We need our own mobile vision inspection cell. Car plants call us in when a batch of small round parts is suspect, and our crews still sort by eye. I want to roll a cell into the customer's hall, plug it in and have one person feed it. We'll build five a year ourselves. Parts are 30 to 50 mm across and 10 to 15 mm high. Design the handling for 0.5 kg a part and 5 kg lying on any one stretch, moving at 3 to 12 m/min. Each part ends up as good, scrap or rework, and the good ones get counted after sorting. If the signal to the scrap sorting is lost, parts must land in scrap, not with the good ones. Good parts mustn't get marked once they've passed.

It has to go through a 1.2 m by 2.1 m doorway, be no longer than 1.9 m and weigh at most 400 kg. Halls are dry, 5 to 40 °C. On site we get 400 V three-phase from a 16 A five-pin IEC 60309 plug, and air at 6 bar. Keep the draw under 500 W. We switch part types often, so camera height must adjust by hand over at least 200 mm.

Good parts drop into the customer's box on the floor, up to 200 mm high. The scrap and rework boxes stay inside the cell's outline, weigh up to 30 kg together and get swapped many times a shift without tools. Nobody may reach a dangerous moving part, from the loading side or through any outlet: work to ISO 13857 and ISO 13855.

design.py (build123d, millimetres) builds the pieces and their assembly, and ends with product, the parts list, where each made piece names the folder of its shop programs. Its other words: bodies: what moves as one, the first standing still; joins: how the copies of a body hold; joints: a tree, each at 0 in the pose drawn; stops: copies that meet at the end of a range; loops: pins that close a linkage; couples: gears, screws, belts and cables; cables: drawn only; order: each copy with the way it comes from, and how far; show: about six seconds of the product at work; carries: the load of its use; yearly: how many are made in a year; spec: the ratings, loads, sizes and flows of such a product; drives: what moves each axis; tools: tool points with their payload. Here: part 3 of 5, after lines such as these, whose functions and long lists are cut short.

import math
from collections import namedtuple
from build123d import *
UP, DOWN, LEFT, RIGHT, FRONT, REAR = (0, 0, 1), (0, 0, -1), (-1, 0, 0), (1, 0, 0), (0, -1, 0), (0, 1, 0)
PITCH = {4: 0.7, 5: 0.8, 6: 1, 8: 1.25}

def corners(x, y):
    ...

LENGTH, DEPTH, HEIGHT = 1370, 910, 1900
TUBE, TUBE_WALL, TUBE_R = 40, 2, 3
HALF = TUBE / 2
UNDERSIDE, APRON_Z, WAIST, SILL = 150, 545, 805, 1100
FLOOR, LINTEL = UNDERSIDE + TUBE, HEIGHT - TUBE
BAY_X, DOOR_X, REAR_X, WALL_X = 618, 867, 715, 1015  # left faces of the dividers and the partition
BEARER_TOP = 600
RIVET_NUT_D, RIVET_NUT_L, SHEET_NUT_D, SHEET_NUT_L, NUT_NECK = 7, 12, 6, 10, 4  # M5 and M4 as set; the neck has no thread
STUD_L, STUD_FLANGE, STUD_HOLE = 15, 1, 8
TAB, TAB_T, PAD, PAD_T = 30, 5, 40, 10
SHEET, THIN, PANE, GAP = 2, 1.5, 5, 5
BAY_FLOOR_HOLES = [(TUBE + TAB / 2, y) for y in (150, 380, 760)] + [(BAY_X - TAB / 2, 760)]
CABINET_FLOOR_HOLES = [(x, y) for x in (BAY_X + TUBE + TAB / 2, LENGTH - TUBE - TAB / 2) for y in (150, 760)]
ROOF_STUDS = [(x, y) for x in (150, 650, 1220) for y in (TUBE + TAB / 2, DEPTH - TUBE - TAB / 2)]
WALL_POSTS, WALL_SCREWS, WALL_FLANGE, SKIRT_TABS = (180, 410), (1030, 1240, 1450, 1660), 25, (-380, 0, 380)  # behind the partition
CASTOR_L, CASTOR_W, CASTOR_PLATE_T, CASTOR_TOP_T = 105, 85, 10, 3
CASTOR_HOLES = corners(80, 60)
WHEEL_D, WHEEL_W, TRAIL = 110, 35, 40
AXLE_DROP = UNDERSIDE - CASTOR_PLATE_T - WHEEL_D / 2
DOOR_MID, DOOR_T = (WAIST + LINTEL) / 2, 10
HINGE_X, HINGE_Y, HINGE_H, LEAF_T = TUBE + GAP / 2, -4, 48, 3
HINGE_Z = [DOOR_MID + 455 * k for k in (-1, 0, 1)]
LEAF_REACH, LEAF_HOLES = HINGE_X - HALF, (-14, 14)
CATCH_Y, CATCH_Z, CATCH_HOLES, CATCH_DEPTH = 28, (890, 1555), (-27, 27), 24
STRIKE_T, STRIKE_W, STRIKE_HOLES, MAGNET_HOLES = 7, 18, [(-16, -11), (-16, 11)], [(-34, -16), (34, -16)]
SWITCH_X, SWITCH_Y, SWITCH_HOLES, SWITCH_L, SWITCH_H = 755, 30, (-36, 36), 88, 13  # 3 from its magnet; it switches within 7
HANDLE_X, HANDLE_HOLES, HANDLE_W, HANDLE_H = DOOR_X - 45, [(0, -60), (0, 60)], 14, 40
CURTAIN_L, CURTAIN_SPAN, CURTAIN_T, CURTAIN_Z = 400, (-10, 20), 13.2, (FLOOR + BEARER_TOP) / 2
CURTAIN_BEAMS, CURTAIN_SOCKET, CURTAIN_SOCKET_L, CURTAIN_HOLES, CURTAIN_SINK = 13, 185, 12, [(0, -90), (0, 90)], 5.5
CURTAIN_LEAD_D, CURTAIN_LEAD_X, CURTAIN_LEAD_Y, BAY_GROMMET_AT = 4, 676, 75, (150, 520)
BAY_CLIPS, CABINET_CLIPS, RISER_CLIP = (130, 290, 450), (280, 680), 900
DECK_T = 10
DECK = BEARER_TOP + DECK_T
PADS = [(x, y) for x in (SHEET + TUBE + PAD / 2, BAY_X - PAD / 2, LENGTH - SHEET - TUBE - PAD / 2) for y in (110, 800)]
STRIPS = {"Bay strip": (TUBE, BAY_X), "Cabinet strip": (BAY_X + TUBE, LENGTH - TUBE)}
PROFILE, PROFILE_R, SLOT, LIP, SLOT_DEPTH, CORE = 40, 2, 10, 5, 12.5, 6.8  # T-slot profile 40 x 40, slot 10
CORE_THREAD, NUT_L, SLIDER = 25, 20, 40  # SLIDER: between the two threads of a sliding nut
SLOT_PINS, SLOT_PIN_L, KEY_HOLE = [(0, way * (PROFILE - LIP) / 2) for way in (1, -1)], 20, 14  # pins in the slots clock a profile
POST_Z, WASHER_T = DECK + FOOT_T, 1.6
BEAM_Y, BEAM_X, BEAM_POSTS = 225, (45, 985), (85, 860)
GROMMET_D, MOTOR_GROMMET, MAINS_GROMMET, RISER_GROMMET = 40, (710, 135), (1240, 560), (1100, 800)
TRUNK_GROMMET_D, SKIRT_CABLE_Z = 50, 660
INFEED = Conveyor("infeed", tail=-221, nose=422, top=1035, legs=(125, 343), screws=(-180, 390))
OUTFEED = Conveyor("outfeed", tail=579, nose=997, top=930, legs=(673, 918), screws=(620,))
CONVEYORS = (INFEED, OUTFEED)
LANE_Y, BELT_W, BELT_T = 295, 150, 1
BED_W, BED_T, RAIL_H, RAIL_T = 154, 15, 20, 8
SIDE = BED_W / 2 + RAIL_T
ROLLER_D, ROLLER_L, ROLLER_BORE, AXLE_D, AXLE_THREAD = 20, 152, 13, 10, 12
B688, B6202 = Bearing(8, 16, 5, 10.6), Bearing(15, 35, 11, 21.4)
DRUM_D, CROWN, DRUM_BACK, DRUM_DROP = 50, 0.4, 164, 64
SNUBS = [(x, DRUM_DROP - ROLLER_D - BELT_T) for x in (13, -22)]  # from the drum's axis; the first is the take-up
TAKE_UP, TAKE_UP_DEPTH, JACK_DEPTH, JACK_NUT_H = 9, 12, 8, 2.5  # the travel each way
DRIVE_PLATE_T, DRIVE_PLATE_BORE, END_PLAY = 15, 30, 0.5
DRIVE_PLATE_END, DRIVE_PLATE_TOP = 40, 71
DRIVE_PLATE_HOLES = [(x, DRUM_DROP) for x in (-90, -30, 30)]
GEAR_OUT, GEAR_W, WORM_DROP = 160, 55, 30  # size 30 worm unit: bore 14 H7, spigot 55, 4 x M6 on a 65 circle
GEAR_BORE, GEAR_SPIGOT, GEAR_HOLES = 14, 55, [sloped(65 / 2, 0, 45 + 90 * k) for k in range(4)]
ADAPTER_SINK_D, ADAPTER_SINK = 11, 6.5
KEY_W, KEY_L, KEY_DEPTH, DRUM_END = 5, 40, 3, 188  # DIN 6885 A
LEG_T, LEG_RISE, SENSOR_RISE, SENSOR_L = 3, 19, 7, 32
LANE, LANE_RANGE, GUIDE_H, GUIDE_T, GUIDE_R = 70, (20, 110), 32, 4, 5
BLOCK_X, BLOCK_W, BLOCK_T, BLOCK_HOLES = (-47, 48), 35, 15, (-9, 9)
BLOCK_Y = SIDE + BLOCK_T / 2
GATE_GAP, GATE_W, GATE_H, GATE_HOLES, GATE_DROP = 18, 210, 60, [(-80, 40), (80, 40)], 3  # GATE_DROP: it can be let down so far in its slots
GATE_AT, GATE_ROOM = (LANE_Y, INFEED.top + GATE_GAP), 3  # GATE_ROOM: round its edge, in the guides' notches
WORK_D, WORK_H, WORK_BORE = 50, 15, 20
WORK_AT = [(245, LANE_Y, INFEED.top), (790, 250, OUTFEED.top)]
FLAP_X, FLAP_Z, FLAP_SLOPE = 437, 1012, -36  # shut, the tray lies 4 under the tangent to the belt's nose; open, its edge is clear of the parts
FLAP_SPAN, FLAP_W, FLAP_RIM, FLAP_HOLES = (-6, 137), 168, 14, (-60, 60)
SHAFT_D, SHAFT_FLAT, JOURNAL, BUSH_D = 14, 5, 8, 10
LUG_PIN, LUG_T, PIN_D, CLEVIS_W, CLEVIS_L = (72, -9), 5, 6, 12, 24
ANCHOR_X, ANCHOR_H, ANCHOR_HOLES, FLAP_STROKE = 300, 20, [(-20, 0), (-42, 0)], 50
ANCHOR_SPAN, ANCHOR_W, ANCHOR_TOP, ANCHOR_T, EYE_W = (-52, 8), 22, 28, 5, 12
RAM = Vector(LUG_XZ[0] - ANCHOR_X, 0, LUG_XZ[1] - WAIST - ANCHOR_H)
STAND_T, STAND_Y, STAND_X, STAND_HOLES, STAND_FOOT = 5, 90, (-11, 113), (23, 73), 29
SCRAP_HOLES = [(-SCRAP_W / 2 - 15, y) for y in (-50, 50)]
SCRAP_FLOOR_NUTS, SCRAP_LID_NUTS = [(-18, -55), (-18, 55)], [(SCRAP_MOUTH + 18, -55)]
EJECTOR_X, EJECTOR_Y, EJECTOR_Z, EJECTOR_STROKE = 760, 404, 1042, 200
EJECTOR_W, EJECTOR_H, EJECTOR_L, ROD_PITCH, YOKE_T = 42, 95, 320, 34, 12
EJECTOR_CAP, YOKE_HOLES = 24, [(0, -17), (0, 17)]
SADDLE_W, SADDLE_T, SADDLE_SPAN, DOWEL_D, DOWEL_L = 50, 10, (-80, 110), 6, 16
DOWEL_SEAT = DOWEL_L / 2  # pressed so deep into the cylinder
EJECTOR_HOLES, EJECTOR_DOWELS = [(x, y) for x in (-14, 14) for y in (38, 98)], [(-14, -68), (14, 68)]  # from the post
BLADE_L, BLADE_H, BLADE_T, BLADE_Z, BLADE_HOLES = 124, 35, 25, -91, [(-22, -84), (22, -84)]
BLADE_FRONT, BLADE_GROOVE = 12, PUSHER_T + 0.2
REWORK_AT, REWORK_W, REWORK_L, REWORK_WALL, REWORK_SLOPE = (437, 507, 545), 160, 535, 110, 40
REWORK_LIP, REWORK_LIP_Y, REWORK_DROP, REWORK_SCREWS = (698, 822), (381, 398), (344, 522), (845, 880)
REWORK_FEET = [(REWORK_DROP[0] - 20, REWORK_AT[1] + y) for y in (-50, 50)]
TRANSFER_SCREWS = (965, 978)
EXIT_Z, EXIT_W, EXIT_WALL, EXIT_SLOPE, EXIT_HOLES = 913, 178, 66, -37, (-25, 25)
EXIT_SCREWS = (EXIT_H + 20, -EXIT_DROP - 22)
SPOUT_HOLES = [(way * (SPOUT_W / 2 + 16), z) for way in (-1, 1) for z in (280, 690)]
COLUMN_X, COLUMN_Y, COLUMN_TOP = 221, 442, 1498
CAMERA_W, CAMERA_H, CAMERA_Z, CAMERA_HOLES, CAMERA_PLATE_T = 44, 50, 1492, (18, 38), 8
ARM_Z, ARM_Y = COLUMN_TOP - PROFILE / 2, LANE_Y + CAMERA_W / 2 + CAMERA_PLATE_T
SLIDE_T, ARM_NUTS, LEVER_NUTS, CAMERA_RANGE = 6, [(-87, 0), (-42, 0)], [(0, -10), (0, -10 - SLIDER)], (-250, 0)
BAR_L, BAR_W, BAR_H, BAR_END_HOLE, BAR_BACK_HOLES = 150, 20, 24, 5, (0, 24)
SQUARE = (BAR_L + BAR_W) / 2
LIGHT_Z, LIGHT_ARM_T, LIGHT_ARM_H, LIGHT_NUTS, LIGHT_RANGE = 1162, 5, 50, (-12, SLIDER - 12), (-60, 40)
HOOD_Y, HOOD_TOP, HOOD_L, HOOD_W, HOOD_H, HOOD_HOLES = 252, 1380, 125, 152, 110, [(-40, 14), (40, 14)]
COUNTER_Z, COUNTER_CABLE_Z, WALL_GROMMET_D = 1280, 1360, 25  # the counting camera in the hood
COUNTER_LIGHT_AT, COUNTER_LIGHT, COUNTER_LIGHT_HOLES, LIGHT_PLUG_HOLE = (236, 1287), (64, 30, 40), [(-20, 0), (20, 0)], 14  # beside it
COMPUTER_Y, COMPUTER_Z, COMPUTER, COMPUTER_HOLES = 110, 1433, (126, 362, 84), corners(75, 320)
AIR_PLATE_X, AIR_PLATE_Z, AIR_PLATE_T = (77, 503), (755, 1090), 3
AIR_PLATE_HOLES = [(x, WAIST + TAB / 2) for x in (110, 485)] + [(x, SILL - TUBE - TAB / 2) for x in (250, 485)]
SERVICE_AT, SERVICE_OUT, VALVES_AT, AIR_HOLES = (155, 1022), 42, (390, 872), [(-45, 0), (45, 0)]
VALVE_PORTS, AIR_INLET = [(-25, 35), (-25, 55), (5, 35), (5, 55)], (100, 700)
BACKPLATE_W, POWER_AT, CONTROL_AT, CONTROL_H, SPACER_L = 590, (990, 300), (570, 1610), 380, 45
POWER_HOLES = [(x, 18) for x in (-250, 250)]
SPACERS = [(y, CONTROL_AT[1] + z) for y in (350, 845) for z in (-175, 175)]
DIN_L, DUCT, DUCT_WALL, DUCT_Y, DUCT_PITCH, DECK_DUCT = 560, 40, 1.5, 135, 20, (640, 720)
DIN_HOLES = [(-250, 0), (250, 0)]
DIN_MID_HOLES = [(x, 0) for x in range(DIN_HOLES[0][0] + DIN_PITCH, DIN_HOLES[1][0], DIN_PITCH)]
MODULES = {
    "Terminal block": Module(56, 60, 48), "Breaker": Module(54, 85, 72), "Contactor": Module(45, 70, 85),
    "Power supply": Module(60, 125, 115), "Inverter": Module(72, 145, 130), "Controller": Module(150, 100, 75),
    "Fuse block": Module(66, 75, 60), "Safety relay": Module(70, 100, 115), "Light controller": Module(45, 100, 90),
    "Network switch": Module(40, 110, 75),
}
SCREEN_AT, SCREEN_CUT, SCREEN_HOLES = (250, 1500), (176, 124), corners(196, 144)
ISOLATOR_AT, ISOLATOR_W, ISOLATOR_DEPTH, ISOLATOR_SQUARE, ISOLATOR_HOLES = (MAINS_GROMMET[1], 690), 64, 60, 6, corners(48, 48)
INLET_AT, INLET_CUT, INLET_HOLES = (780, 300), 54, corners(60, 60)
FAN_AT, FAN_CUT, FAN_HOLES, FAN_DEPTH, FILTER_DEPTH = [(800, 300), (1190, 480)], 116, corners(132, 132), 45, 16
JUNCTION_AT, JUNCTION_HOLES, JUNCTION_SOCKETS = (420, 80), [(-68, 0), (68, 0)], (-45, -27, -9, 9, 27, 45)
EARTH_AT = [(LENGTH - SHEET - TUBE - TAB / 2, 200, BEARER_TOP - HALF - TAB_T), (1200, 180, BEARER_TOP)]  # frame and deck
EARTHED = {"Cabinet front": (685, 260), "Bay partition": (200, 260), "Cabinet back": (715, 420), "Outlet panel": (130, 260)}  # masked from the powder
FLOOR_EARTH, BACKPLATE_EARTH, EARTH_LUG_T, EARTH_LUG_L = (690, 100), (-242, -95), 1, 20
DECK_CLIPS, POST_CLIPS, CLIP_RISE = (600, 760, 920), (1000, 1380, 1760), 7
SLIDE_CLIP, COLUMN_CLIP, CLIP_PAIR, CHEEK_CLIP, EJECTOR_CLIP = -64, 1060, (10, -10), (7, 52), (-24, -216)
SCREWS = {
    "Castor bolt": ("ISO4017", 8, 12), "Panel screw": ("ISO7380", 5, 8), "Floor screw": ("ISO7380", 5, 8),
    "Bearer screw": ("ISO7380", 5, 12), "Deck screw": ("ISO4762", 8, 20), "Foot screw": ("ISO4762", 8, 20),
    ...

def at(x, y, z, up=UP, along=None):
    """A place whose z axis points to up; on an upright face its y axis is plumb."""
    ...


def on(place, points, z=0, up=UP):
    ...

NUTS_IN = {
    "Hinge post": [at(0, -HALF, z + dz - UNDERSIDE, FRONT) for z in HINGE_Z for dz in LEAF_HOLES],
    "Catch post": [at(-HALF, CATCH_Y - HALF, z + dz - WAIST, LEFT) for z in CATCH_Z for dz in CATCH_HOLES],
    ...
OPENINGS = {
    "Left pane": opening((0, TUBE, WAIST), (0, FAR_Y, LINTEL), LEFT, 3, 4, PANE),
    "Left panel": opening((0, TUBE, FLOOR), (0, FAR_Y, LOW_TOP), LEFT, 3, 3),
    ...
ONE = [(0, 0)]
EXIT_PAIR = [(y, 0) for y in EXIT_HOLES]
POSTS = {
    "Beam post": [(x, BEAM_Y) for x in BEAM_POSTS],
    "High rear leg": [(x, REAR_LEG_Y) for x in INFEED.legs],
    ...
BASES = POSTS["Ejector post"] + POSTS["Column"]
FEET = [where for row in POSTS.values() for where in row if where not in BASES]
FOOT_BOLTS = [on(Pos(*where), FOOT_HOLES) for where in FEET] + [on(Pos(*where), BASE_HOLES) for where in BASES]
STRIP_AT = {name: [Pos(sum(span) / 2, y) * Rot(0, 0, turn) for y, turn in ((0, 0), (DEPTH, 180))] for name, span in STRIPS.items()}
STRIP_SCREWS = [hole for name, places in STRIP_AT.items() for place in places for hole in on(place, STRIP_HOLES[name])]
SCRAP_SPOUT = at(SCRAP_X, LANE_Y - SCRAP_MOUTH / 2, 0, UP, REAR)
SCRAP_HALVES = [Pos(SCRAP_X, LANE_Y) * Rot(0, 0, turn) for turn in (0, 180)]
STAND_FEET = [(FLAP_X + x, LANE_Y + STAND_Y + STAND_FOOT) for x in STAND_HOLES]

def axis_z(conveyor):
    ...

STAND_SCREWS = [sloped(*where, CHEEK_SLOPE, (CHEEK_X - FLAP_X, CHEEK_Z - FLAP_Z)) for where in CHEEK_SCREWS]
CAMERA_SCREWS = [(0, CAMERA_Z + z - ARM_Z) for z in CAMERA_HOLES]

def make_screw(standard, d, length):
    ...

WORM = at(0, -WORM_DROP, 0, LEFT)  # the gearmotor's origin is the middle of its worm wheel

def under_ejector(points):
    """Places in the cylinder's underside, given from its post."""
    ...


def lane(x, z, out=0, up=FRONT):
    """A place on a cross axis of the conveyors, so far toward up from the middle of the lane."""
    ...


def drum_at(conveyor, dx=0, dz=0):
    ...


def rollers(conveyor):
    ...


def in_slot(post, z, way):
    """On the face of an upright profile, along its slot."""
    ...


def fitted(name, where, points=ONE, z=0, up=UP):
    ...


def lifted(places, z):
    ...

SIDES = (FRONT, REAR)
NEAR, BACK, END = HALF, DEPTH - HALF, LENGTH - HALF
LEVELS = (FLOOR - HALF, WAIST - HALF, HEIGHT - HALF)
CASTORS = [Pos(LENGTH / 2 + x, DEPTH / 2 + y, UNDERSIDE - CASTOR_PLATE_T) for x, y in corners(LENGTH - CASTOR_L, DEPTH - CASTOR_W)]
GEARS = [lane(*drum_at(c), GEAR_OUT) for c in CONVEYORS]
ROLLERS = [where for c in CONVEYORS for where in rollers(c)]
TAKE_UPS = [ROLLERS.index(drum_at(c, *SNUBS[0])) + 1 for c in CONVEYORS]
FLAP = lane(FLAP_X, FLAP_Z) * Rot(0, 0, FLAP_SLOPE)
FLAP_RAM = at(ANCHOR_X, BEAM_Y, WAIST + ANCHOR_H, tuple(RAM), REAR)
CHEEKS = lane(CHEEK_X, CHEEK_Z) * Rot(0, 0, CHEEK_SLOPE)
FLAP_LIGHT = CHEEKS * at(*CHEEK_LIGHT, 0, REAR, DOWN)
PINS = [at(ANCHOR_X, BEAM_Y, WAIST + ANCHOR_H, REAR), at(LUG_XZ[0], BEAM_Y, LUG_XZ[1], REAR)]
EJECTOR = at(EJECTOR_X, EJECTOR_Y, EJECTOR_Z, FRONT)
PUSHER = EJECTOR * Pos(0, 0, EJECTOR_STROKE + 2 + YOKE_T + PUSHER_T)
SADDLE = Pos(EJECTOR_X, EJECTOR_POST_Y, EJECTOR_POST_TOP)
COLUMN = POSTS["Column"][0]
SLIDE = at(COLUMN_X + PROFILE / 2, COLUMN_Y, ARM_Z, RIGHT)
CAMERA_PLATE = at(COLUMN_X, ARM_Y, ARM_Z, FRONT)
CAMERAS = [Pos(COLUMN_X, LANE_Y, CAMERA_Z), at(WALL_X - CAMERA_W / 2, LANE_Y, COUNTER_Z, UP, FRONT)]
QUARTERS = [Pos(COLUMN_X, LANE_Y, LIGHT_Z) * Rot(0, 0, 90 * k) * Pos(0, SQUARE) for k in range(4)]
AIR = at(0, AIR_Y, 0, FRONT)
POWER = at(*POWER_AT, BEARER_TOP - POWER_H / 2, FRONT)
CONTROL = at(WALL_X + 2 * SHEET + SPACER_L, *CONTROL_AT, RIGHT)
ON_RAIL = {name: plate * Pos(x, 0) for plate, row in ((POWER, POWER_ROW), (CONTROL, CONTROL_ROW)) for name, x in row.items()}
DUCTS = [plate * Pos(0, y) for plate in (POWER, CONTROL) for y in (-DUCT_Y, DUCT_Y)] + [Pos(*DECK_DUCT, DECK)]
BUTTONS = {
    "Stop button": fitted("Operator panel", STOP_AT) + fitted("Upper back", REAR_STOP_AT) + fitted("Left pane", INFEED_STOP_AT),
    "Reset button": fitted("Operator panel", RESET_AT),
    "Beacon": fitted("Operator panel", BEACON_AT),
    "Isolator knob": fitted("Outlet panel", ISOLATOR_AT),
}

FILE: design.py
SLOT_NUTS = {
    "cylinder foot": on(Pos(ANCHOR_X, BEAM_Y, WAIST), ANCHOR_HOLES),
    "legs": [Pos(x, BEAM_Y, WAIST) for c in CONVEYORS for x in c.legs],
    "stand": [at(FLAP_X + x, BEAM_Y - PROFILE / 2, WAIST - PROFILE / 2, FRONT) for x in STAND_HOLES],
    "chute": [in_slot(POSTS["Ejector post"][0], z, FRONT) for z in REWORK_SCREWS],
    "arm": on(SLIDE, ARM_NUTS),
}
SLIDERS = [in_slot(COLUMN, LIGHT_Z + LIGHT_NUTS[0], LEFT), in_slot(COLUMN, ARM_Z + LEVER_NUTS[1][1], RIGHT)]
STOP_NUTS = [nut * Pos(x, 0) for nut, (low, high) in zip(SLIDERS, (LIGHT_RANGE, CAMERA_RANGE)) for x in (low - NUT_L, SLIDER + high + NUT_L)]
TUBES = {
    "Hinge post": [Pos(HALF, NEAR, UNDERSIDE)],
    "Corner post": [Pos(x, y, UNDERSIDE) for x, y in ((END, NEAR), (HALF, BACK), (END, BACK))],
    "Long rail": [at(TUBE, NEAR, z, RIGHT) for z in LEVELS[:2]] + [at(TUBE, BACK, z, RIGHT) for z in LEVELS],
    "Header rail": [at(TUBE, NEAR, LEVELS[2], RIGHT)],
    "Cross rail": [at(x, TUBE, z, REAR) for x, levels in ((HALF, LEVELS), (END, LEVELS), (WALL_X + HALF, LEVELS[1:]),
                   (BAY_X + HALF, (LEVELS[0], BEARER_TOP - HALF)), (END - SHEET, [BEARER_TOP - HALF])) for z in levels],
    "End bearer": [at(HALF + SHEET, TUBE, BEARER_TOP - HALF, REAR)],
    "Short tube": [Pos(BAY_X + HALF, NEAR, FLOOR), Pos(BAY_X + HALF, BACK, FLOOR), at(REAR_X + TUBE, BACK - SHEET, SILL - HALF, RIGHT)],
    "Catch post": [Pos(DOOR_X + HALF, NEAR, WAIST)],
    "Rear divider": [Pos(REAR_X + HALF, BACK, WAIST)],
    "Rear sill": [at(TUBE, BACK, SILL - HALF, RIGHT)],
    "Wall post": [Pos(WALL_X + SHEET + HALF, y, WAIST) for y in WALL_POSTS],
    "Floor bearer": [at(TUBE, DEPTH / 2, LEVELS[0], RIGHT)],
}
RIVET_NUTS = {name: [start * nut for start in TUBES[name] for nut in nuts] for name, nuts in NUTS_IN.items()}
EARTH_POINTS = {"frame and deck": [at(*where, DOWN, LEFT) for where in EARTH_AT], "backplate": [POWER * at(*BACKPLATE_EARTH, 0, UP, REAR)]}

FLOOR_TABS = {"Bay floor": on(Pos(0, 0, FLOOR), BAY_FLOOR_HOLES), "Cabinet floor": on(Pos(0, 0, FLOOR), CABINET_FLOOR_HOLES)}
ROLLER_SEATS = [lane(*where, ROLLER_L / 2 - B688.width, way) for where in ROLLERS for way in SIDES]
DRUM_SEATS = [lane(*drum_at(c), SIDE, way) for c in CONVEYORS for way in SIDES]
WASHERS = {"deck": on(Pos(0, 0, DECK), PADS), "beam": [Pos(x, BEAM_Y, WAIST) for x in BEAM_POSTS],
           **{k: lifted(bolts, POST_Z) for k, bolts in enumerate(FOOT_BOLTS)}}
TAB_SCREWS = {THIN: "Panel screw", SHEET: "Panel screw", PANE: "Pane screw"}
JACKS = {(c, way): at(x, LANE_Y + way[1] * (SIDE + JACK_DEPTH), z, RIGHT, UP) for c in CONVEYORS for way in SIDES for x, z in [drum_at(c, 0, SNUBS[0][1])]}
STRIKES = [at(DOOR_X, DOOR_T, z, FRONT) for z in CATCH_Z]
MAGNET = at(SWITCH_X, DOOR_T, LINTEL, FRONT)
HANDLE = at(HANDLE_X, 0, DOOR_MID, FRONT)
SCRAP = Pos(0, 0, BEARER_TOP) * SCRAP_SPOUT
EARTH_STUDS = {**{name: fitted(name, where, ONE, -OPENINGS[name].thick, DOWN) for name, where in EARTHED.items()},
               "Cabinet floor": [Pos(*FLOOR_EARTH, FLOOR + THIN)]}
SHEET_NUTS = {  # by what they hold
    "backplate foot": on(Pos(*POWER_AT, FLOOR + THIN), POWER_HOLES),
    "backplate top": on(Pos(*POWER_AT, BEARER_TOP), POWER_HOLES),
    "DIN rail-1": on(POWER, DIN_HOLES + DIN_MID_HOLES),
    "DIN rail-2": on(CONTROL, DIN_HOLES),
    **{f"Wiring duct-{k}": on(duct, DIN_HOLES) for k, duct in enumerate(DUCTS[:-1], 1)},
    "chute top": fitted("Partition", (LANE_Y, EXIT_Z + EXIT_SCREWS[0]), EXIT_PAIR, -SHEET),
    "chute end": fitted("Outlet panel", (LANE_Y, EXIT_Z + EXIT_SCREWS[1]), EXIT_PAIR, -SHEET),
    "Hood": fitted("Partition", (HOOD_Y, HOOD_TOP), HOOD_HOLES),
    "Mains inlet": fitted("Outlet panel", INLET_AT, INLET_HOLES),
    "vents": [nut for where in FAN_AT for nut in fitted("Cabinet back", where, FAN_HOLES)],
    "spout": fitted("Outlet panel", (LANE_Y, 0), SPOUT_HOLES),
    "scrap floor": on(SCRAP, SCRAP_FLOOR_NUTS),
    "scrap lid": on(SCRAP, SCRAP_LID_NUTS),
}
GRIPS = {"backplate foot": SHEET, "DIN rail": 1, "Wiring duct": DUCT_WALL, "chute": SHEET, "Hood": SHEET, "Mains inlet": 4, "vents": 4, "spout": THIN}
HINGES = [Pos(HINGE_X, HINGE_Y, z) for z in HINGE_Z]
CURTAINS = [at(TUBE + TAB_T, NEAR, CURTAIN_Z, RIGHT), at(BAY_X - TAB_T, NEAR, CURTAIN_Z, LEFT)]
CURTAIN_TABS = [tab for bar in CURTAINS for tab in on(bar, CURTAIN_HOLES)]
CURTAIN_CLIPS = [*[at(x, CURTAIN_LEAD_Y, BEARER_TOP, DOWN) for x in BAY_CLIPS], *[at(CURTAIN_LEAD_X, y, BEARER_TOP, DOWN, REAR) for y in CABINET_CLIPS],
                 at(RISER_CLIP, RISER_GROMMET[1], BEARER_TOP, DOWN)]
SLIDE_TIES = on(SLIDE, [(SLIDE_CLIP, z) for z in CLIP_PAIR], SLIDE_T)
COLUMN_TIES = [at(COLUMN_X + PROFILE / 2, COLUMN_Y + y, COLUMN_CLIP, RIGHT, DOWN) for y in CLIP_PAIR]
CHEEK_TIE = CHEEKS * at(*CHEEK_CLIP, -STAND_Y - STAND_T - SHEET, DOWN, FRONT)
EJECTOR_TIE = EJECTOR * at(EJECTOR_W / 2, *EJECTOR_CLIP, RIGHT, DOWN)

# Where each copy stands: a list, or lists under the names of what they fasten.
PLACES = {
    **TUBES,
    **BUTTONS,
    **{name: [field.place] for name, field in OPENINGS.items()},
    **{name: [Pos(*where, POST_Z) for where in row] for name, row in POSTS.items()},
    **{name: [place for copy, place in ON_RAIL.items() if copy.startswith(name)] for name in MODULES},
    "Tab": {**{name: on(f.place, f.tabs, -f.thick) for name, f in OPENINGS.items()}, **FLOOR_TABS,
            "air": on(AIR, AIR_PLATE_HOLES, -AIR_PLATE_T), "earth": [at(*EARTH_AT[0], DOWN)], "curtain": CURTAIN_TABS},
    "Roof tab": on(Pos(0, 0, HEIGHT), ROOF_STUDS),
    "Deck pad": on(Pos(0, 0, BEARER_TOP), PADS),
    "Rivet nut": {**RIVET_NUTS, "backplate": EARTH_POINTS["backplate"]},
    "Wall screw": [at(WALL_X - backdrop, y, z, LEFT) for y, backdrop in zip(WALL_POSTS, (0, SHEET)) for z in WALL_SCREWS],
    "Sheet nut": SHEET_NUTS,
    "Castor plate": lifted(CASTORS, CASTOR_PLATE_T),
    "Castor top": CASTORS,
    "Castor fork": CASTORS,
    "Castor wheel": [castor * at(TRAIL, 0, -AXLE_DROP, FRONT) for castor in CASTORS],
    "Castor bolt": [bolt for castor in CASTORS for bolt in on(castor, CASTOR_HOLES, -CASTOR_TOP_T, DOWN)],
    **{screw: {name: on(field.place, field.tabs) for name, field in OPENINGS.items() if TAB_SCREWS[field.thick] == screw} for screw in TAB_SCREWS.values()},
    "Bearer screw": lifted(RIVET_NUTS["End bearer"], SHEET),
    "Bay floor": [Pos(0, 0, FLOOR)],
    "Cabinet floor": [Pos(0, 0, FLOOR)],
    "Floor screw": {name: lifted(tabs, THIN) for name, tabs in FLOOR_TABS.items()},
    "Roof": [Pos(0, 0, HEIGHT)],
    "Roof stud": on(Pos(0, 0, HEIGHT), ROOF_STUDS, 0, DOWN),
    "Weld stud": EARTH_STUDS,
    "Flange nut": {"Roof": on(Pos(0, 0, HEIGHT), ROOF_STUDS, -TAB_T, DOWN),
                   "Door": [at(HINGE_X + LEAF_REACH, DOOR_T, z + dz, REAR) for z in HINGE_Z for dz in LEAF_HOLES],
                   **{name: lifted(stud, STUD_FLANGE + EARTH_LUG_T) for name, stud in EARTH_STUDS.items()},
                   "Infeed gate": fitted("Left pane", GATE_AT, GATE_HOLES, -2 * PANE, DOWN)},
    "Infeed gate": fitted("Left pane", GATE_AT, ONE, -PANE),
    "Gate screw": fitted("Left pane", GATE_AT, GATE_HOLES),
    "Light curtain sender": CURTAINS[:1],
    "Light curtain receiver": CURTAINS[1:],
    "Curtain screw": lifted(CURTAIN_TABS, CURTAIN_T - CURTAIN_SINK),
    "Bay grommet": fitted("Bay partition", BAY_GROMMET_AT),
    "Door": [at(HINGE_X, 0, 0, FRONT)],
    "Door handle": [HANDLE],
    "Handle screw": on(HANDLE, HANDLE_HOLES, -DOOR_T, DOWN),
    "Frame leaf": HINGES,
    "Door leaf": HINGES,
    "Hinge screw": lifted(RIVET_NUTS["Hinge post"], LEAF_T),
    "Door screw": [at(HINGE_X + LEAF_REACH, -LEAF_T, z + dz, FRONT) for z in HINGE_Z for dz in LEAF_HOLES],
    "Catch switch": [at(DOOR_X, CATCH_Y, CATCH_Z[0], LEFT)],
    "Door catch": [at(DOOR_X, CATCH_Y, CATCH_Z[1], LEFT)],
    "Catch screw": lifted(RIVET_NUTS["Catch post"], 4),
    "Strike": STRIKES,
    "Door switch": [at(SWITCH_X, SWITCH_Y, LINTEL, DOWN)],
    "Switch screw": lifted(RIVET_NUTS["Header rail"], SWITCH_H - 3),
    "Switch magnet": [MAGNET],
    "Security screw": [screw for strike in STRIKES for screw in on(strike, STRIKE_HOLES, DOOR_T)] + on(MAGNET, MAGNET_HOLES, DOOR_T),
    "Deck": [Pos(0, 0, DECK)],
    "Deck screw": lifted(WASHERS["deck"], WASHER_T),
    "Deck grommet": on(Pos(0, 0, DECK), [MOTOR_GROMMET, MAINS_GROMMET]),
    "Riser grommet": [Pos(*RISER_GROMMET, DECK)],
    **{name: lifted(places, DECK) for name, places in STRIP_AT.items()},
    "Strip screw": {"strips": lifted(STRIP_SCREWS, DECK + THIN), "rework": on(Pos(0, 0, DECK + THIN), REWORK_FEET)},
    "Foot plate": on(Pos(0, 0, DECK), FEET),
    "Post base": on(Pos(0, 0, DECK), BASES),
    "Slot pin": {**{where: on(Pos(*where, DECK), SLOT_PINS) for where in BASES}, "saddle": on(SADDLE, SLOT_PINS, SADDLE_T, DOWN),
                 "arm": on(CAMERA_PLATE, SLOT_PINS[:1], CAMERA_PLATE_T, DOWN)},
    "Foot screw": {k: lifted(WASHERS[k], WASHER_T) for k in range(len(FOOT_BOLTS))},
    "Core screw": {"feet": on(Pos(0, 0, DECK), FEET + BASES, 0, DOWN), "arm": lifted([CAMERA_PLATE], CAMERA_PLATE_T), "saddle": lifted([SADDLE], SADDLE_T)},
    "Beam": [at(BEAM_X[0], BEAM_Y, WAIST - PROFILE / 2, RIGHT)],
    "Washer": WASHERS,
    "Beam screw": lifted(WASHERS["beam"], WASHER_T),
    "End cap": [Pos(*COLUMN, COLUMN_TOP)],
    "Slot nut": SLOT_NUTS,
    "Sliding nut": SLIDERS,
    "Slot screw": {"legs": lifted(SLOT_NUTS["legs"], LEG_T), "chute": lifted(SLOT_NUTS["chute"], THIN + WASHER_T),
                   "light": on(SLIDERS[0], [(0, 0), (SLIDER, 0)], LIGHT_ARM_T)},
    "Long slot screw": {name: lifted(SLOT_NUTS[name], t) for name, t in (("stand", STAND_T), ("arm", SLIDE_T), ("cylinder foot", ANCHOR_T))},
    "Chute washer": lifted(SLOT_NUTS["chute"], THIN),
    "High front leg": [Pos(x, LANE_Y - SIDE, WAIST) for x in INFEED.legs],
    "Low front leg": [Pos(x, LANE_Y - SIDE, WAIST) for x in OUTFEED.legs],
    "Front leg screw": {c: [lane(x, axis_z(c), SIDE + LEG_T) for x in c.legs] for c in CONVEYORS},
    "Rear leg screw": {c: [lane(x, axis_z(c), SIDE + PROFILE - SLOT_DEPTH, REAR) for x in c.legs] for c in CONVEYORS},
    "Sensor": [lane(x, c.top + SENSOR_RISE, SIDE) for c in CONVEYORS for x in c.legs],
    "Sensor nut": [lane(x, c.top + SENSOR_RISE, SIDE + LEG_T) for c in CONVEYORS for x in c.legs],
    "Reflector": [lane(x, c.top, -SIDE) for c in CONVEYORS for x in c.legs],
    "Long side rail": [lane(INFEED.nose, axis_z(INFEED), out) for out in (SIDE, RAIL_T - SIDE)],
    "Short side rail": [lane(OUTFEED.nose, axis_z(OUTFEED), out) for out in (SIDE, RAIL_T - SIDE)],
    "Long bed": [Pos(INFEED.nose, LANE_Y, axis_z(INFEED))],
    "Short bed": [Pos(OUTFEED.nose, LANE_Y, axis_z(OUTFEED))],
    "Infeed belt": [lane(INFEED.nose, axis_z(INFEED))],
    "Outfeed belt": [lane(OUTFEED.nose, axis_z(OUTFEED))],
    "Bed screw": {(c, way): [lane(x, axis_z(c), SIDE, way) for x in c.screws] for c in CONVEYORS for way in SIDES},
    "Roller": [lane(*where) for where in ROLLERS],
    "Axle": {k: [lane(*where)] for k, where in enumerate(ROLLERS, 1) if k not in TAKE_UPS},
    "Tension axle": {k: [lane(*ROLLERS[k - 1])] for k in TAKE_UPS},
    "Jack screw": {key: lifted([line], SNUBS[0][0] + B688.bore / 2 + SCREWS["Jack screw"][2]) for key, line in JACKS.items()},
    "Jack nut": {key: lifted([line], DRIVE_PLATE_END) for key, line in JACKS.items()},
    "Roller inner ring": ROLLER_SEATS,
    "Roller outer ring": ROLLER_SEATS,
    "Axle screw": {(c, way): [lane(*where, SIDE, way) for where in rollers(c)[:2]] for c in CONVEYORS for way in SIDES},
    "Snub spacer": {(c, way): [lane(*where, BED_W / 2, way) for where in rollers(c)[3:]] for c in CONVEYORS for way in SIDES},
    "Snub screw": {(c, way): [lane(*where, SIDE + DRIVE_PLATE_T, way) for where in rollers(c)[3:]] for c in CONVEYORS for way in SIDES},
    "Drum": [lane(*drum_at(c)) for c in CONVEYORS],
    "Key": [gear * Pos(0, GEAR_BORE / 2 - KEY_DEPTH) for gear in GEARS],
    "Drum inner ring": DRUM_SEATS,
    "Drum outer ring": DRUM_SEATS,
    "Front drive plate": [lane(*drum_at(c), SIDE) for c in CONVEYORS],
    "Rear drive plate": [lane(*drum_at(c), -SIDE) for c in CONVEYORS],
    "Drive plate screw": {(c, way): [lane(*drum_at(c, *hole), SIDE + DRIVE_PLATE_T, way) for hole in DRIVE_PLATE_HOLES]
                          for c in CONVEYORS for way in SIDES},
    "Gear adapter": [lane(*drum_at(c), SIDE + DRIVE_PLATE_T) for c in CONVEYORS],
    "Adapter screw": {c: on(lane(*drum_at(c), SIDE), GEAR_HOLES, ADAPTER_SINK, DOWN) for c in CONVEYORS},
    **{name: GEARS for name in ("Gear case", "Motor housing", "Motor stator", "Worm rotor", "Worm wheel")},
    "Worm bearing": {c: [gear * WORM * Pos(0, 0, z) for z in (-37, 58, 200)] for c, gear in zip(CONVEYORS, GEARS)},
    "Wheel bearing": {c: [gear * Pos(0, 0, z) for z in (-18, 11)] for c, gear in zip(CONVEYORS, GEARS)},
    "Shaft seal": {c: [gear * Pos(0, 0, z) for z in (-26, 20)] for c, gear in zip(CONVEYORS, GEARS)},
    "Front guide": [Pos(0, LANE_Y - LANE / 2, INFEED.top)],
    "Rear guide": [Pos(0, LANE_Y + LANE / 2, INFEED.top)],
    "Guide block": {x: [Pos(x, LANE_Y + way[1] * BLOCK_Y, axis_z(INFEED)) for way in SIDES] for x in BLOCK_X},
    "Block screw": {x: [lane(x + dx, axis_z(INFEED), SIDE + BLOCK_T, way) for way in SIDES for dx in BLOCK_HOLES] for x in BLOCK_X},
    "Guide screw": {way: [Pos(x, LANE_Y + way[1] * BLOCK_Y, INFEED.top + GUIDE_H + GUIDE_T) for x in BLOCK_X] for way in SIDES},
    "Front stand": [lane(FLAP_X, FLAP_Z, STAND_Y + STAND_T)],
    "Rear stand": [lane(FLAP_X, FLAP_Z, -STAND_Y)],
    "Stand screw": on(Pos(0, 0, DECK + STAND_T), STAND_FEET),
    "Bush": [lane(FLAP_X, FLAP_Z, -STAND_Y, way) for way in (REAR, FRONT)],
    "Cheek": [CHEEKS * Pos(0, 0, z) for z in (STAND_Y + STAND_T + SHEET, -STAND_Y - STAND_T)],
    "Cheek screw": {way: [lane(FLAP_X + x, FLAP_Z + z, STAND_Y + STAND_T + SHEET, way) for x, z in STAND_SCREWS] for way in SIDES},
    "Flap": [FLAP],
    "Flap shaft": [FLAP],
    "Flap lug": [FLAP * Pos(*LUG_PIN, LANE_Y - BEAM_Y)],
    "Flap screw": [FLAP * at(0, SHAFT_FLAT + SHEET, z, REAR) for z in FLAP_HOLES],
    "Cylinder foot": [Pos(ANCHOR_X, BEAM_Y, WAIST)],
    "Flap cylinder": [FLAP_RAM],
    "Flap rod": [FLAP_RAM],
    "Rod clevis": lifted([FLAP_RAM], RAM.length),
    "Lock nut": [FLAP_RAM * at(0, 0, RAM.length - CLEVIS_L, DOWN)],
    "Foot pin": PINS[:1],
    "Clevis pin": PINS[1:],
    "Pin clip": [pin * Pos(0, 0, -grip / 2 - 0.92) for pin, grip in zip(PINS, (ANCHOR_W, CLEVIS_W))],
    "Scrap duct half": lifted(SCRAP_HALVES, DECK),
    "Scrap duct screw": [screw for half in SCRAP_HALVES for screw in on(half, SCRAP_HOLES, DECK + THIN)],
    "Ejector cylinder": [EJECTOR],
    "Ejector rods": [EJECTOR],
    "Ejector saddle": [SADDLE],
    "Dowel": on(SADDLE, EJECTOR_DOWELS, SADDLE_T + DOWEL_SEAT, DOWN),
    "Ejector screw": on(SADDLE, EJECTOR_HOLES, 0, DOWN),
    "Pusher plate": [PUSHER],
    "Yoke screw": on(PUSHER, YOKE_HOLES),
    "Sweep bar": [PUSHER * Pos(0, BLADE_Z, BLADE_FRONT)],
    "Blade screw": on(PUSHER, BLADE_HOLES, BLADE_FRONT),
    **{name: [SCRAP] for name in ("Scrap spout", "Scrap lid")},
    "Spout screw": on(SCRAP, SCRAP_FLOOR_NUTS + SCRAP_LID_NUTS, DECK_T),
    **{name: [Pos(*REWORK_AT)] for name in ("Rework chute", "Rework lid")},
    **{name: [Pos(WALL_X + SHEET, LANE_Y, EXIT_Z)] for name in ("Exit chute", "Exit lid")},
    **{name: [Pos(LENGTH, LANE_Y)] for name in ("Outlet spout", "Spout lining", "Panel lining")},
    "Transfer plate": [Pos(OUTFEED.nose, LANE_Y, axis_z(OUTFEED))],
    "Transfer screw": [lane(x, axis_z(OUTFEED), SIDE + THIN, way) for way in SIDES for x in TRANSFER_SCREWS],
    "Stop nut": STOP_NUTS,
    "Stop screw": lifted(STOP_NUTS, SCREWS["Stop screw"][2] - SLOT_DEPTH),
    "Slide plate": [SLIDE],
    "Clamp lever": on(SLIDE, LEVER_NUTS, SLIDE_T),
    "Camera arm": [at(COLUMN_X, ARM_Y, ARM_Z, REAR)],
    "Camera plate": [CAMERA_PLATE],
    "Camera screw": on(CAMERA_PLATE, CAMERA_SCREWS, 0, DOWN),
    "Camera": CAMERAS,
    "Lens": CAMERAS,
    "Light arm": [QUARTERS[0] * Pos(0, BAR_W / 2)],
    "Light arm screw": [QUARTERS[0] * at(x, BAR_W / 2 + LIGHT_ARM_T, 0, REAR) for x in BAR_BACK_HOLES],
    "Bar light": {"square": QUARTERS, "flap": [FLAP_LIGHT]},
    "Corner block": {"square": [bar * Pos(SQUARE, 0) for bar in QUARTERS], "flap": [FLAP_LIGHT * Pos(x, 0) for x in (-SQUARE, SQUARE)]},
    "Light screw": {"square": [bar * screw for bar in QUARTERS for screw in
                               (at(SQUARE + BAR_W / 2, 0, BAR_END_HOLE, RIGHT), at(SQUARE, BAR_W / 2, -BAR_END_HOLE, REAR))],
                    "flap": [FLAP_LIGHT * at(way[0] * (SQUARE + BAR_W / 2 + SHEET), 0, BAR_END_HOLE, way) for way in (LEFT, RIGHT)]},
    "Counting light": fitted("Partition", COUNTER_LIGHT_AT),
    "Hood": [Pos(WALL_X, HOOD_Y, HOOD_TOP)],
    "Vision computer": fitted("Partition", (COMPUTER_Y, COMPUTER_Z)),
    "Wall grommet": {"Partition": fitted("Partition", (LANE_Y, COUNTER_CABLE_Z)), "Wall skirt": fitted("Wall skirt", (JUNCTION_AT[1], SKIRT_CABLE_Z))},
    "Trunk grommet": fitted("Wall skirt", (DECK_DUCT[1], SKIRT_CABLE_Z)),
    "Backdrop": [at(WALL_X, 0, 0, RIGHT)],
    "Spacer": [at(WALL_X + SHEET, *where, RIGHT) for where in SPACERS],
    "Spacer screw": {"backdrop": [at(WALL_X - SHEET, *where, LEFT) for where in SPACERS],
                     "backplate": [at(CONTROL.position.X, *where, RIGHT) for where in SPACERS]},
    "Air plate": [AIR],
    "Service unit": [AIR * Pos(*SERVICE_AT)],
    "Valve block": [AIR * Pos(*VALVES_AT)],
    "Air plate screw": {"frame": on(AIR, AIR_PLATE_HOLES),
                        "units": [screw for where in (SERVICE_AT, VALVES_AT) for screw in on(AIR * Pos(*where), AIR_HOLES, -AIR_PLATE_T, DOWN)]},
    "Air inlet": fitted("Bay back", AIR_INLET),
    "Air inlet nut": fitted("Bay back", AIR_INLET, ONE, -THIN, DOWN),
    "Power backplate": [POWER],
    "Control backplate": [CONTROL],
    "Backplate screw": on(Pos(*POWER_AT, DECK), POWER_HOLES),
    "DIN rail": [POWER, CONTROL],
    "Wiring duct": DUCTS,
    "Duct lid": DUCTS,
    "Cabinet screw": {**{name: lifted(nuts, grip) for name, nuts in SHEET_NUTS.items() for kind, grip in GRIPS.items() if name.startswith(kind)},
                      "Isolator": fitted("Outlet panel", ISOLATOR_AT, ISOLATOR_HOLES, 4)},
    "Cable clip": {"Deck-1": [Pos(x, JUNCTION_AT[1], DECK) for x in DECK_CLIPS] + CURTAIN_CLIPS,
                   "Catch post-1": [at(DOOR_X + HALF, TUBE, z, REAR, UP) for z in POST_CLIPS],
                   "Slide plate-1": SLIDE_TIES, "Column-1": COLUMN_TIES, "Cheek-2": [CHEEK_TIE], "Ejector cylinder-1": [EJECTOR_TIE]},
    "Junction box": [Pos(*JUNCTION_AT, DECK)],
    "Screen": fitted("Operator panel", SCREEN_AT),
    "Stop contacts": lifted(BUTTONS["Stop button"][:2], -SHEET) + lifted(BUTTONS["Stop button"][2:], -PANE),
    "Reset contacts": lifted(BUTTONS["Reset button"], -SHEET),
    "Beacon holder": lifted(BUTTONS["Beacon"], -SHEET),
    "Isolator": lifted(BUTTONS["Isolator knob"], -SHEET),
    "Mains inlet": fitted("Outlet panel", INLET_AT),
    "Filter fan": fitted("Cabinet back", FAN_AT[0]),
    "Outlet filter": fitted("Cabinet back", FAN_AT[1]),
    "Workpiece": [Pos(*where) for where in WORK_AT],
    "Earth lug": {**EARTH_POINTS, **{name: lifted(stud, STUD_FLANGE) for name, stud in EARTH_STUDS.items()}},
    "Earth screw": {name: lifted(points, EARTH_LUG_T) for name, points in EARTH_POINTS.items()},
    "Sheet screw": {
        "deck duct": on(DUCTS[-1], DIN_HOLES, DUCT_WALL),
        "Junction box": on(Pos(*JUNCTION_AT, DECK + 2), JUNCTION_HOLES),
        "Camera": fitted("Partition", (LANE_Y, COUNTER_Z), [(0, z) for z in CAMERA_HOLES], -SHEET, DOWN),
        "Vision computer": fitted("Partition", (COMPUTER_Y, COMPUTER_Z), COMPUTER_HOLES, -SHEET, DOWN),
        "Screen": fitted("Operator panel", SCREEN_AT, SCREEN_HOLES, -SHEET, DOWN),
        "Counting light": fitted("Partition", COUNTER_LIGHT_AT, COUNTER_LIGHT_HOLES, -SHEET, DOWN),
    },
}


def listed(name):
    """Each copy of a piece as (its name, what it belongs to, its place)."""
    sets = PLACES[name] if isinstance(PLACES[name], dict) else {None: PLACES[name]}
    rows = [(key, place) for key, places in sets.items() for place in places]
    return [(f"{name}-{k}", key, place) for k, (key, place) in enumerate(rows, 1)]


def placed(name, piece=None):
    piece = piece or make_screw(*SCREWS[name])
    return [place * piece for _, _, place in listed(name)]


def copies(name, *keys):
    return [copy for copy, key, _ in listed(name) if not keys or key in keys]


# ---------------------------------------------------------------- Parts list

WHITE, CREAM, GREY, DARK, BLACK, TAN = [f"{colour} paint" for colour in ("#e9eeea", "#e0e8de", "#a3a7a3", "#44464a", "#1d1e20", "#d9b483")]
STEEL, DC01, GALVANISED, STAINLESS = "mild steel S235", "steel DC01", "galvanised steel DX51D", "stainless steel 304"
AL6061, AL6063, AL5052 = "aluminium 6061-T6", "aluminium 6063-T6", "aluminium 5052-H32"

MADE = [
    (STEEL, WHITE, [*TUBES, "Tab", "Roof tab", "Deck pad", "Castor plate"]),
    (DC01, CREAM, ["Apron", "Cabinet front", "Upper front", "Cabinet back", "Operator panel", "Outlet panel", "Outlet spout"]),
    (DC01, GREY, ["Left panel", "Bay floor", "Cabinet floor"]),
    (DC01, "#8c95a3 paint", ["Upper back"]),
    (DC01, DARK, ["Rear strip", "Bay back", "Hood", "Scrap duct half", "Scrap spout", "Scrap lid", *STRIPS]),
    (DC01, BLACK, ["Partition", "Wall skirt", "Rework chute", "Rework lid", "Exit chute", "Exit lid"]),
    (DC01, "#8a6414 paint", ["Bay partition"]),
    (AL5052, "#c3defa paint", ["Roof"]),
    (DC01, "zinc steel", ["High front leg", "Low front leg"]),
    (GALVANISED, "zinc steel", ["Power backplate", "Control backplate"]),
    ("PC", "clear", ["Left pane", "Rear pane", "Door"]),
    (AL5052, "#5a6274 paint", ["Backdrop"]),
    (AL5052, DARK, ["Air plate", "Deck"]),
    (AL5052, "aluminium", ["Front stand", "Rear stand", "Light arm", "Slide plate"]),
    (AL6063, "aluminium", [*POSTS, "Beam", "Camera arm"]),
    (AL6061, "aluminium", ["Foot plate", "Long side rail", "Short side rail", "Long bed", "Short bed", "Roller", "Front drive plate",
                           "Rear drive plate", "Gear adapter", "Guide block", "Pusher plate", "Cylinder foot", "Post base", "Ejector saddle"]),
    (AL6061, "black anodised aluminium", ["Camera plate", "Corner block"]),
    (STAINLESS, "stainless steel", ["Front guide", "Rear guide", "Cheek", "Flap", "Flap lug", "Transfer plate"]),
    ("stainless steel 303", "stainless steel", ["Axle", "Tension axle", "Flap shaft"]),
    ("free-cutting steel 11SMnPb30", "zinc steel", ["Drum"]),
    ("acetal (POM)", "#c9c9c0 plastic", ["Sweep bar"]),
    ("PC", "clear", ["Infeed gate"]),
    ("TPU", "light grey plastic", ["Spout lining", "Panel lining"]),
]


def bought(name, finish=None, grams=None, threads=None, material=None):
    words = {"bought": name, "finish": finish, "grams": grams, "threads": threads, "material": material}
    return {word: value for word, value in words.items() if value}


def threads(places, d, depth, pitch=None, male=False):
    return [{"male": male, "d": d, "pitch": pitch or PITCH[d], "from": place.position, "to": (place * Pos(0, 0, -depth)).position} for place in places]


def from_behind(points, d, depth, z=0, pitch=None):
    return threads(on(Pos(), points, z, DOWN), d, depth, pitch)


CASTOR = "swivel castor 110 x 35 with brake, plate 105 x 85, 200 kg"
GEARMOTOR = "worm gearbox size 30, 30:1, with three-phase motor 230/400 V 90 W"
ROUND_CYLINDER = "air cylinder ISO 6432 16 x 50 with extended rod, throttles and reed switches"
GUIDED_CYLINDER = "guided air cylinder 25 x 200 with throttles and reed switches"
MAIN_SWITCH = "main switch with lockable handle, three poles, 400 V 16 A, finger-safe"
HINGE, CATCH = "steel butt hinge 64 x 48 x 3, powder coated", "magnetic door catch 20 N"
BARREL = threads([Pos()], 22, 14, 1, male=True)
STUD_THREAD = threads([Pos(0, 0, STUD_L)], 5, STUD_L - STUD_FLANGE, male=True)
BOUGHT = {
    **{name: bought(f"{standard} M{d}x{length}", "zinc steel") for name, (standard, d, length) in SCREWS.items()},
    "Wall screw": bought("ISO7380 M5x16", "blackened steel"),
    "Security screw": bought("tamper-proof pin-hex button screw M4x16", "zinc steel", 2, threads([Pos()], 4, 16, male=True)),
    "Slot pin": bought("spring pin ISO 8752 10x20", "blackened steel", 7),
    "Dowel": bought(f"ISO2338 {DOWEL_D}x{DOWEL_L}"),
    "Jack nut": bought("ISO4035 M5"),
    "Weld stud": bought("weld stud ISO 13918 PT M5x15", "steel", 3, STUD_THREAD, STEEL),
    "Roof stud": bought("aluminium weld stud ISO 13918 PT M5x15", "aluminium", 1, STUD_THREAD, AL5052),
    "Flange nut": bought("self-locking flange nut DIN 6926 M5", "zinc steel", 2, from_behind(ONE, 5, 7.1)),
    "Chute washer": bought("large washer ISO 7093 M6", "zinc steel", 3),
    "Lock nut": bought("ISO4035 M6"),
    "Sensor nut": bought("ISO4035 M8x1"),
    "Washer": bought("ISO7089 M8"),
    "Pin clip": bought("DIN6799 4"),
    "Clevis pin": bought("clevis pin 6 x 15 with groove", "zinc steel", 4),
    "Foot pin": bought("clevis pin 6 x 25 with groove", "zinc steel", 6),
    "Key": bought("parallel key DIN 6885 A 5x5x40", "steel", 8),
    "Rivet nut": bought("flush rivet nut M5", "zinc steel", 2, threads([Pos(0, 0, -NUT_NECK)], 5, RIVET_NUT_L - NUT_NECK)),
    "Sheet nut": bought("flush rivet nut M4", "zinc steel", 1, threads([Pos(0, 0, -NUT_NECK)], 4, SHEET_NUT_L - NUT_NECK)),
    "Snub spacer": bought("spacer sleeve 4.3 x 8 x 8", "zinc steel", 2),
    "Spacer": bought(f"hexagon spacer M5 x {SPACER_L}", "zinc steel", 23, from_behind(ONE, 5, SPACER_L)),
    **{name: bought("T-slot nut M6, slot 10", "zinc steel", 18, threads([Pos(0, 0, -1)], 6, 9.8)) for name in ("Slot nut", "Stop nut")},
    "Sliding nut": bought("double T-slot nut M6, slot 10", "zinc steel", 55, threads([Pos(x, 0, -1) for x in (0, SLIDER)], 6, 9.8)),
    "Clamp lever": bought("indexable clamp lever with screw M6x16", "black plastic", 35, threads([Pos()], 6, 16, male=True)),
    "End cap": bought("profile end cap 40 x 40", "black plastic", 6, material="PA6"),
    "Bush": bought("flanged polymer bush 8 x 10 x 6", "dark grey plastic", 1, material="acetal (POM)"),
    "Deck grommet": bought("split sealing grommet 40, two cables", "black rubber", 18, material="rubber"),
    "Riser grommet": bought("split sealing grommet 40, seven cables", "black rubber", 18, material="rubber"),
    "Trunk grommet": bought("split sealing grommet 50, ten cables", "black rubber", 13, material="rubber"),
    "Wall grommet": bought("split sealing grommet 25, two cables", "black rubber", 4, material="rubber"),
    "Bay grommet": bought("split sealing grommet 25 for thin sheet, two cables", "black rubber", 4, material="rubber"),
    **{f"Roller {part} ring": bought("BEARING 688") for part in ("inner", "outer")},
    **{f"Drum {part} ring": bought("BEARING 6202") for part in ("inner", "outer")},
    "Castor top": bought(CASTOR, "zinc steel", 300),
    "Castor fork": bought(CASTOR, "zinc steel", 450),
    "Castor wheel": bought(CASTOR, "#e6e3d8 plastic", 250),
    "Frame leaf": bought(HINGE, WHITE, 43),
    "Door leaf": bought(HINGE, WHITE, 38),
    "Door handle": bought("bow handle 120 with two M5 inserts", "black plastic", 45, from_behind(HANDLE_HOLES, 5, 12)),
    "Door catch": bought(CATCH, "white plastic", 40),
    "Catch switch": bought("coded safety door switch with magnetic catch 20 N, 24 V, two channels", "white plastic", 50),
    "Strike": bought("coded strike with two M4 inserts", "white plastic", 15, threads(on(Pos(), STRIKE_HOLES), 4, STRIKE_T)),
    "Door switch": bought("coded safety door switch 24 V, two channels", "#d9d520 plastic", 40),
    "Switch magnet": bought("coded magnet with two M4 inserts", "#d9d520 plastic", 20, threads(on(Pos(), MAGNET_HOLES), 4, STRIKE_T)),
    **{f"Light curtain {part}": bought(f"slim safety light curtain {part}, IEC 61496 type 4, field 400, resolution 14, response 10 ms, 24 V 2 W",
                                       "light grey plastic", 180) for part in ("sender", "receiver")},
    "Infeed belt": bought("endless flat conveyor belt 150 x 1, 1517 long", "#23805a plastic", 260, material="TPU"),
    "Outfeed belt": bought("endless flat conveyor belt 150 x 1, 1069 long", "#23805a plastic", 180, material="TPU"),
    "Gear case": bought(GEARMOTOR, TAN, 750, from_behind(GEAR_HOLES, 6, 11, -GEAR_W / 2)),
    "Motor housing": bought(GEARMOTOR, TAN, 900),
    "Motor stator": bought(GEARMOTOR, "copper", 1400),
    "Worm rotor": bought(GEARMOTOR, "steel", 1100),
    "Worm wheel": bought(GEARMOTOR, "bronze", 300),
    "Worm bearing": bought(GEARMOTOR, "steel", 32),
    "Wheel bearing": bought(GEARMOTOR, "steel", 22),
    "Shaft seal": bought(GEARMOTOR, "black rubber", 5),
    "Flap cylinder": bought(ROUND_CYLINDER, "stainless steel", 90),
    "Flap rod": bought(ROUND_CYLINDER, "chrome", 40, threads([Pos(0, 0, RAM.length - 13)], 6, 16, male=True)),
    "Rod clevis": bought("rod clevis ISO 8140 M6", "zinc steel", 20, from_behind(ONE, 6, 12, -CLEVIS_L)),
    "Ejector cylinder": bought(GUIDED_CYLINDER, "#7d817e paint", 2700, threads(under_ejector(EJECTOR_HOLES), 6, 12)),
    "Ejector rods": bought(GUIDED_CYLINDER, "steel", 900, threads(on(Pos(), YOKE_HOLES, EJECTOR_STROKE + 2 + YOKE_T), 6, YOKE_T)),
    "Service unit": bought("air service unit G1/4 with soft-start and dump valve 24 V 3 W", "#aab6c8 paint", 1100, from_behind(AIR_HOLES, 5, 10)),
    "Valve block": bought("valve block with 5/2 solenoid valves 24 V 2 W", "#596070 paint", 650, from_behind(AIR_HOLES, 5, 10)),
    "Air inlet": bought("bulkhead air plug M16x1", "brass", 45, threads([Pos()], 16, 16, 1, male=True)),
    "Air inlet nut": bought("bulkhead nut M16x1", "brass", 9, from_behind(ONE, 16, 5, pitch=1)),
    "Camera": bought("industrial camera, C-mount, trigger and strobe lines, power over Ethernet 3 W", "#9a9c9e paint", 160,
                     threads([at(0, CAMERA_W / 2, z, REAR) for z in CAMERA_HOLES], 4, 8) + from_behind(ONE, 25.4, 8, pitch=25.4 / 32)),
    "Lens": bought("C-mount lens 25 mm", "aluminium", 90, threads([Pos(0, 0, 4)], 25.4, 4, 25.4 / 32, male=True)),
    "Bar light": bought("LED bar light 150 mm, 24 V 3 W", "#e8ecf2 paint", 130,
                        threads([at(x, 0, z, RIGHT if x > 0 else LEFT) for x, z in corners(BAR_L, 2 * BAR_END_HOLE)], 4, 12)
                        + threads([at(x, BAR_W / 2, 0, REAR) for x in BAR_BACK_HOLES], 4, 8)),
    "Counting light": bought("LED block light 64 x 40, 60 degree beam, 24 V 6 W", "black anodised aluminium", 120, from_behind(COUNTER_LIGHT_HOLES, 4, 8)),
    "Sensor": bought("polarised retro-reflective photoelectric sensor M8, 24 V", "steel", 12, threads([at(0, 0, 0, DOWN)], 8, SENSOR_L - 6, 1, male=True)),
    "Reflector": bought("self-adhesive prism reflector 36 x 18", "#b9b4b0 plastic", 2),
    "Junction box": bought("sensor junction box, 6 x M8", "black plastic", 110),
    "Vision computer": bought("fanless vision computer 24 V 45 W", "#4a4440 paint", 3200, from_behind(COMPUTER_HOLES, 4, 8)),
    "DIN rail": bought("top-hat rail EN 60715 35 x 7.5, 560 long", "zinc steel", 190),
    "Wiring duct": bought("slotted wiring duct 40 x 40", "grey plastic", 110, material="PVC"),
    "Duct lid": bought("clip-on lid for wiring duct 40", "grey plastic", 55, material="PVC"),
    "Terminal block": bought("clip-on terminal block, three phases and twelve earth ways", "#b8b8b0 plastic", 120),
    "Fuse block": bought("clip-on fuse terminals 24 V, eight ways, 2 A and 4 A, with 0 V bar", "#b8b8b0 plastic", 160),
    "Breaker": bought("clip-on circuit breaker, three poles, 400 V 6 A", "white plastic", 350),
    "Contactor": bought("clip-on contactor 400 V 9 A, coil 24 V", "light grey plastic", 300),
    "Power supply": bought("clip-on power supply 400 V to 24 V 10 A", "aluminium", 900),
    "Inverter": bought("clip-on frequency inverter 400 V 1.2 A, with safe stop input SS1", "dark grey plastic", 1000),
    "Controller": bought("clip-on programmable controller 24 V, 16 inputs, 16 outputs", "dark grey plastic", 550),
    "Safety relay": bought("clip-on safety relay 24 V, six inputs of two channels, instant contacts and contacts delayed by 0.5 s", "yellow plastic", 350),
    "Light controller": bought("clip-on strobe controller 24 V, two channels with trigger timers", "black plastic", 250),
    "Network switch": bought("clip-on Ethernet hub 24 V, five ports", "#33506e plastic", 250),
    "Screen": bought("touch screen 7 inch, 24 V 10 W", "black plastic", 800, from_behind(SCREEN_HOLES, 4, 8)),
    "Stop button": bought("emergency stop head 22 mm", "red plastic", 45, BARREL),
    "Reset button": bought("push head 22 mm", "blue plastic", 20, BARREL),
    "Beacon": bought("beacon dome 22 mm", "orange plastic", 40, BARREL),
    "Isolator knob": bought(MAIN_SWITCH, "red plastic", 60),
    "Isolator": bought(MAIN_SWITCH, "dark grey plastic", 150, threads(on(Pos(), ISOLATOR_HOLES), 4, 8)),
    **{name: bought(sold_as, "dark grey plastic", 50, threads([Pos()], 22, 15, 1)) for name, sold_as in (
        ("Stop contacts", "switch block 24 V, two break contacts"), ("Reset contacts", "switch block 24 V, one make contact"),
        ("Beacon holder", "LED lamp block 24 V 1 W"))},
    "Mains inlet": bought("appliance inlet IEC 60309 400 V 16 A", "red plastic", 160),
    "Filter fan": bought("filter fan 24 V 5 W", "light grey plastic", 450),
    "Outlet filter": bought("outlet filter 148", "light grey plastic", 150),
    "Workpiece": {**bought("customer's ring, to be inspected", "steel", 190), "prop": True},
    "Cable clip": bought("self-adhesive cable tie base 19 x 19 with tie", "black plastic", 1, material="PA6"),
    "Earth lug": bought("earth ring terminal M5", "brass", 2),
}


# ---------------------------------------------------------------- Mechanism

def hinge(name, where, axis, on="frame", **more):
    return {"name": name, "type": "hinge", "on": on, "moves": name, "at": tuple(where), "axis": axis, **more}


def slide(name, where, axis, travel, on="frame", **more):
    return {"name": name, "type": "slide", "on": on, "moves": name, "at": tuple(where), "axis": axis, "range": travel, **more}


def nth(k, *names):
    return [f"{name}-{k}" for name in names]


def pair(k, name):
    """The k-th pair of copies."""
    return [f"{name}-{2 * k - 1}", f"{name}-{2 * k}"]


ROLLER_NAMES = [f"{c.name} {roller}" for c in CONVEYORS for roller in ("tail roller", "nose roller", "first snub", "second snub")]
GUIDE_RANGE = [(LANE - lane_width) / 2 for lane_width in LANE_RANGE[::-1]]
DOOR_SWING, FLAP_SWING = 170, 41.1
FEED = INFEED.nose - WORK_AT[0][0]
FEED_TURN = math.degrees(FEED / (DRUM_D / 2))
APPROACH = WORK_AT[1][1] - WORK_D / 2 - PUSHER.position.Y - BLADE_T + BLADE_FRONT

BODIES = {
    "frame": [],
    **{f"{c.name} drum": nth(k, "Drum", "Key", "Worm wheel") + pair(k, "Drum inner ring") for k, c in enumerate(CONVEYORS, 1)},
    **{f"{c.name} rotor": nth(k, "Worm rotor") for k, c in enumerate(CONVEYORS, 1)},
    **{name: nth(k, "Roller") + pair(k, "Roller outer ring") for k, name in enumerate(ROLLER_NAMES, 1)},
    "flap": nth(1, "Flap", "Flap shaft", "Flap lug") + copies("Flap screw"),
    "flap cylinder": ["Flap cylinder-1"],
    "flap stroke": ["Flap rod-1", "Lock nut-1", "Rod clevis-1", "Clevis pin-1", "Pin clip-2"],
    "ejector": nth(1, "Ejector rods", "Pusher plate", "Sweep bar") + copies("Yoke screw") + copies("Blade screw"),
    "camera height": nth(1, "Slide plate", "Camera arm", "Camera plate", "Camera", "Lens") + ["Sliding nut-2"] + copies("Slot nut", "arm")
    + copies("Long slot screw", "arm") + copies("Core screw", "arm") + copies("Slot pin", "arm") + copies("Camera screw") + copies("Clamp lever")
    + copies("Cable clip", "Slide plate-1"),
    "light height": ["Light arm-1", "Sliding nut-1"] + copies("Light arm screw") + copies("Slot screw", "light")
    + copies("Bar light", "square") + copies("Corner block", "square") + copies("Light screw", "square"),
    "part inspected": ["Workpiece-1"],
    "part swept off": ["Workpiece-2"],
    "front guide": ["Front guide-1"],
    "rear guide": ["Rear guide-1"],
    "door": ["Door-1", "Door handle-1", "Switch magnet-1"] + copies("Handle screw") + copies("Door leaf") + copies("Door screw") + copies("Flange nut", "Door") + copies("Strike")
    + copies("Security screw"),
    **{f"swivel {k}": nth(k, "Castor fork") for k in range(1, 5)},
    **{f"wheel {k}": nth(k, "Castor wheel") for k in range(1, 5)},
}
JOINTS = [
    *[hinge(f"{c.name} drum", lane(*drum_at(c)).position, REAR) for c in CONVEYORS],
    *[hinge(f"{c.name} rotor", (gear * WORM).position, RIGHT) for c, gear in zip(CONVEYORS, GEARS)],
    *[hinge(name, lane(*where).position, REAR) for name, where in zip(ROLLER_NAMES, ROLLERS)],
    hinge("flap", FLAP.position, REAR, range=(0, FLAP_SWING)),
    hinge("flap cylinder", FLAP_RAM.position, REAR),
    slide("flap stroke", FLAP_RAM.position, tuple(RAM.normalized()), (-FLAP_STROKE, 0), on="flap cylinder"),
    slide("ejector", EJECTOR.position, REAR, (0, EJECTOR_STROKE)),
    slide("camera height", SLIDE.position, UP, CAMERA_RANGE, holds_by=["Slide plate-1", "Column-1"]),
    slide("light height", SLIDERS[0].position, UP, LIGHT_RANGE, holds_by=["Light arm-1", "Column-1"]),
    slide("front guide", (0, LANE_Y - BLOCK_Y, INFEED.top + GUIDE_H), REAR, GUIDE_RANGE, holds_by=["Guide screw-1", "Front guide-1"]),
    slide("rear guide", (0, LANE_Y + BLOCK_Y, INFEED.top + GUIDE_H), FRONT, GUIDE_RANGE, holds_by=["Guide screw-3", "Rear guide-1"]),
    slide("part inspected", WORK_AT[0], RIGHT, (0, FEED), loose=True),
    slide("part swept off", WORK_AT[1], REAR, (0, EJECTOR_STROKE - APPROACH), loose=True),
    hinge("door", HINGES[1].position, DOWN, range=(0, DOOR_SWING)),
    *[hinge(f"swivel {k}", castor.position, UP) for k, castor in enumerate(CASTORS, 1)],
    *[hinge(f"wheel {k}", wheel.position, REAR, on=f"swivel {k}") for k, wheel in enumerate(PLACES["Castor wheel"], 1)],
]
COUPLES = [
    *[{"follows": f"{c.name} rotor", "drive": f"{c.name} drum", "ratio": 30, "between": nth(k, "Worm rotor", "Worm wheel"), "unit": True}
      for k, c in enumerate(CONVEYORS, 1)],
    # No belt is crossed: the snub rollers turn the other way because they run on its back
    *[{"follows": name, "drive": f"{CONVEYORS[k // 4].name} drum", "between": [f"Roller-{k + 1}", f"Drum-{k // 4 + 1}"],
       "belt": f"{CONVEYORS[k // 4].name.title()} belt-1", "crossed": "snub" in name} for k, name in enumerate(ROLLER_NAMES)],
]
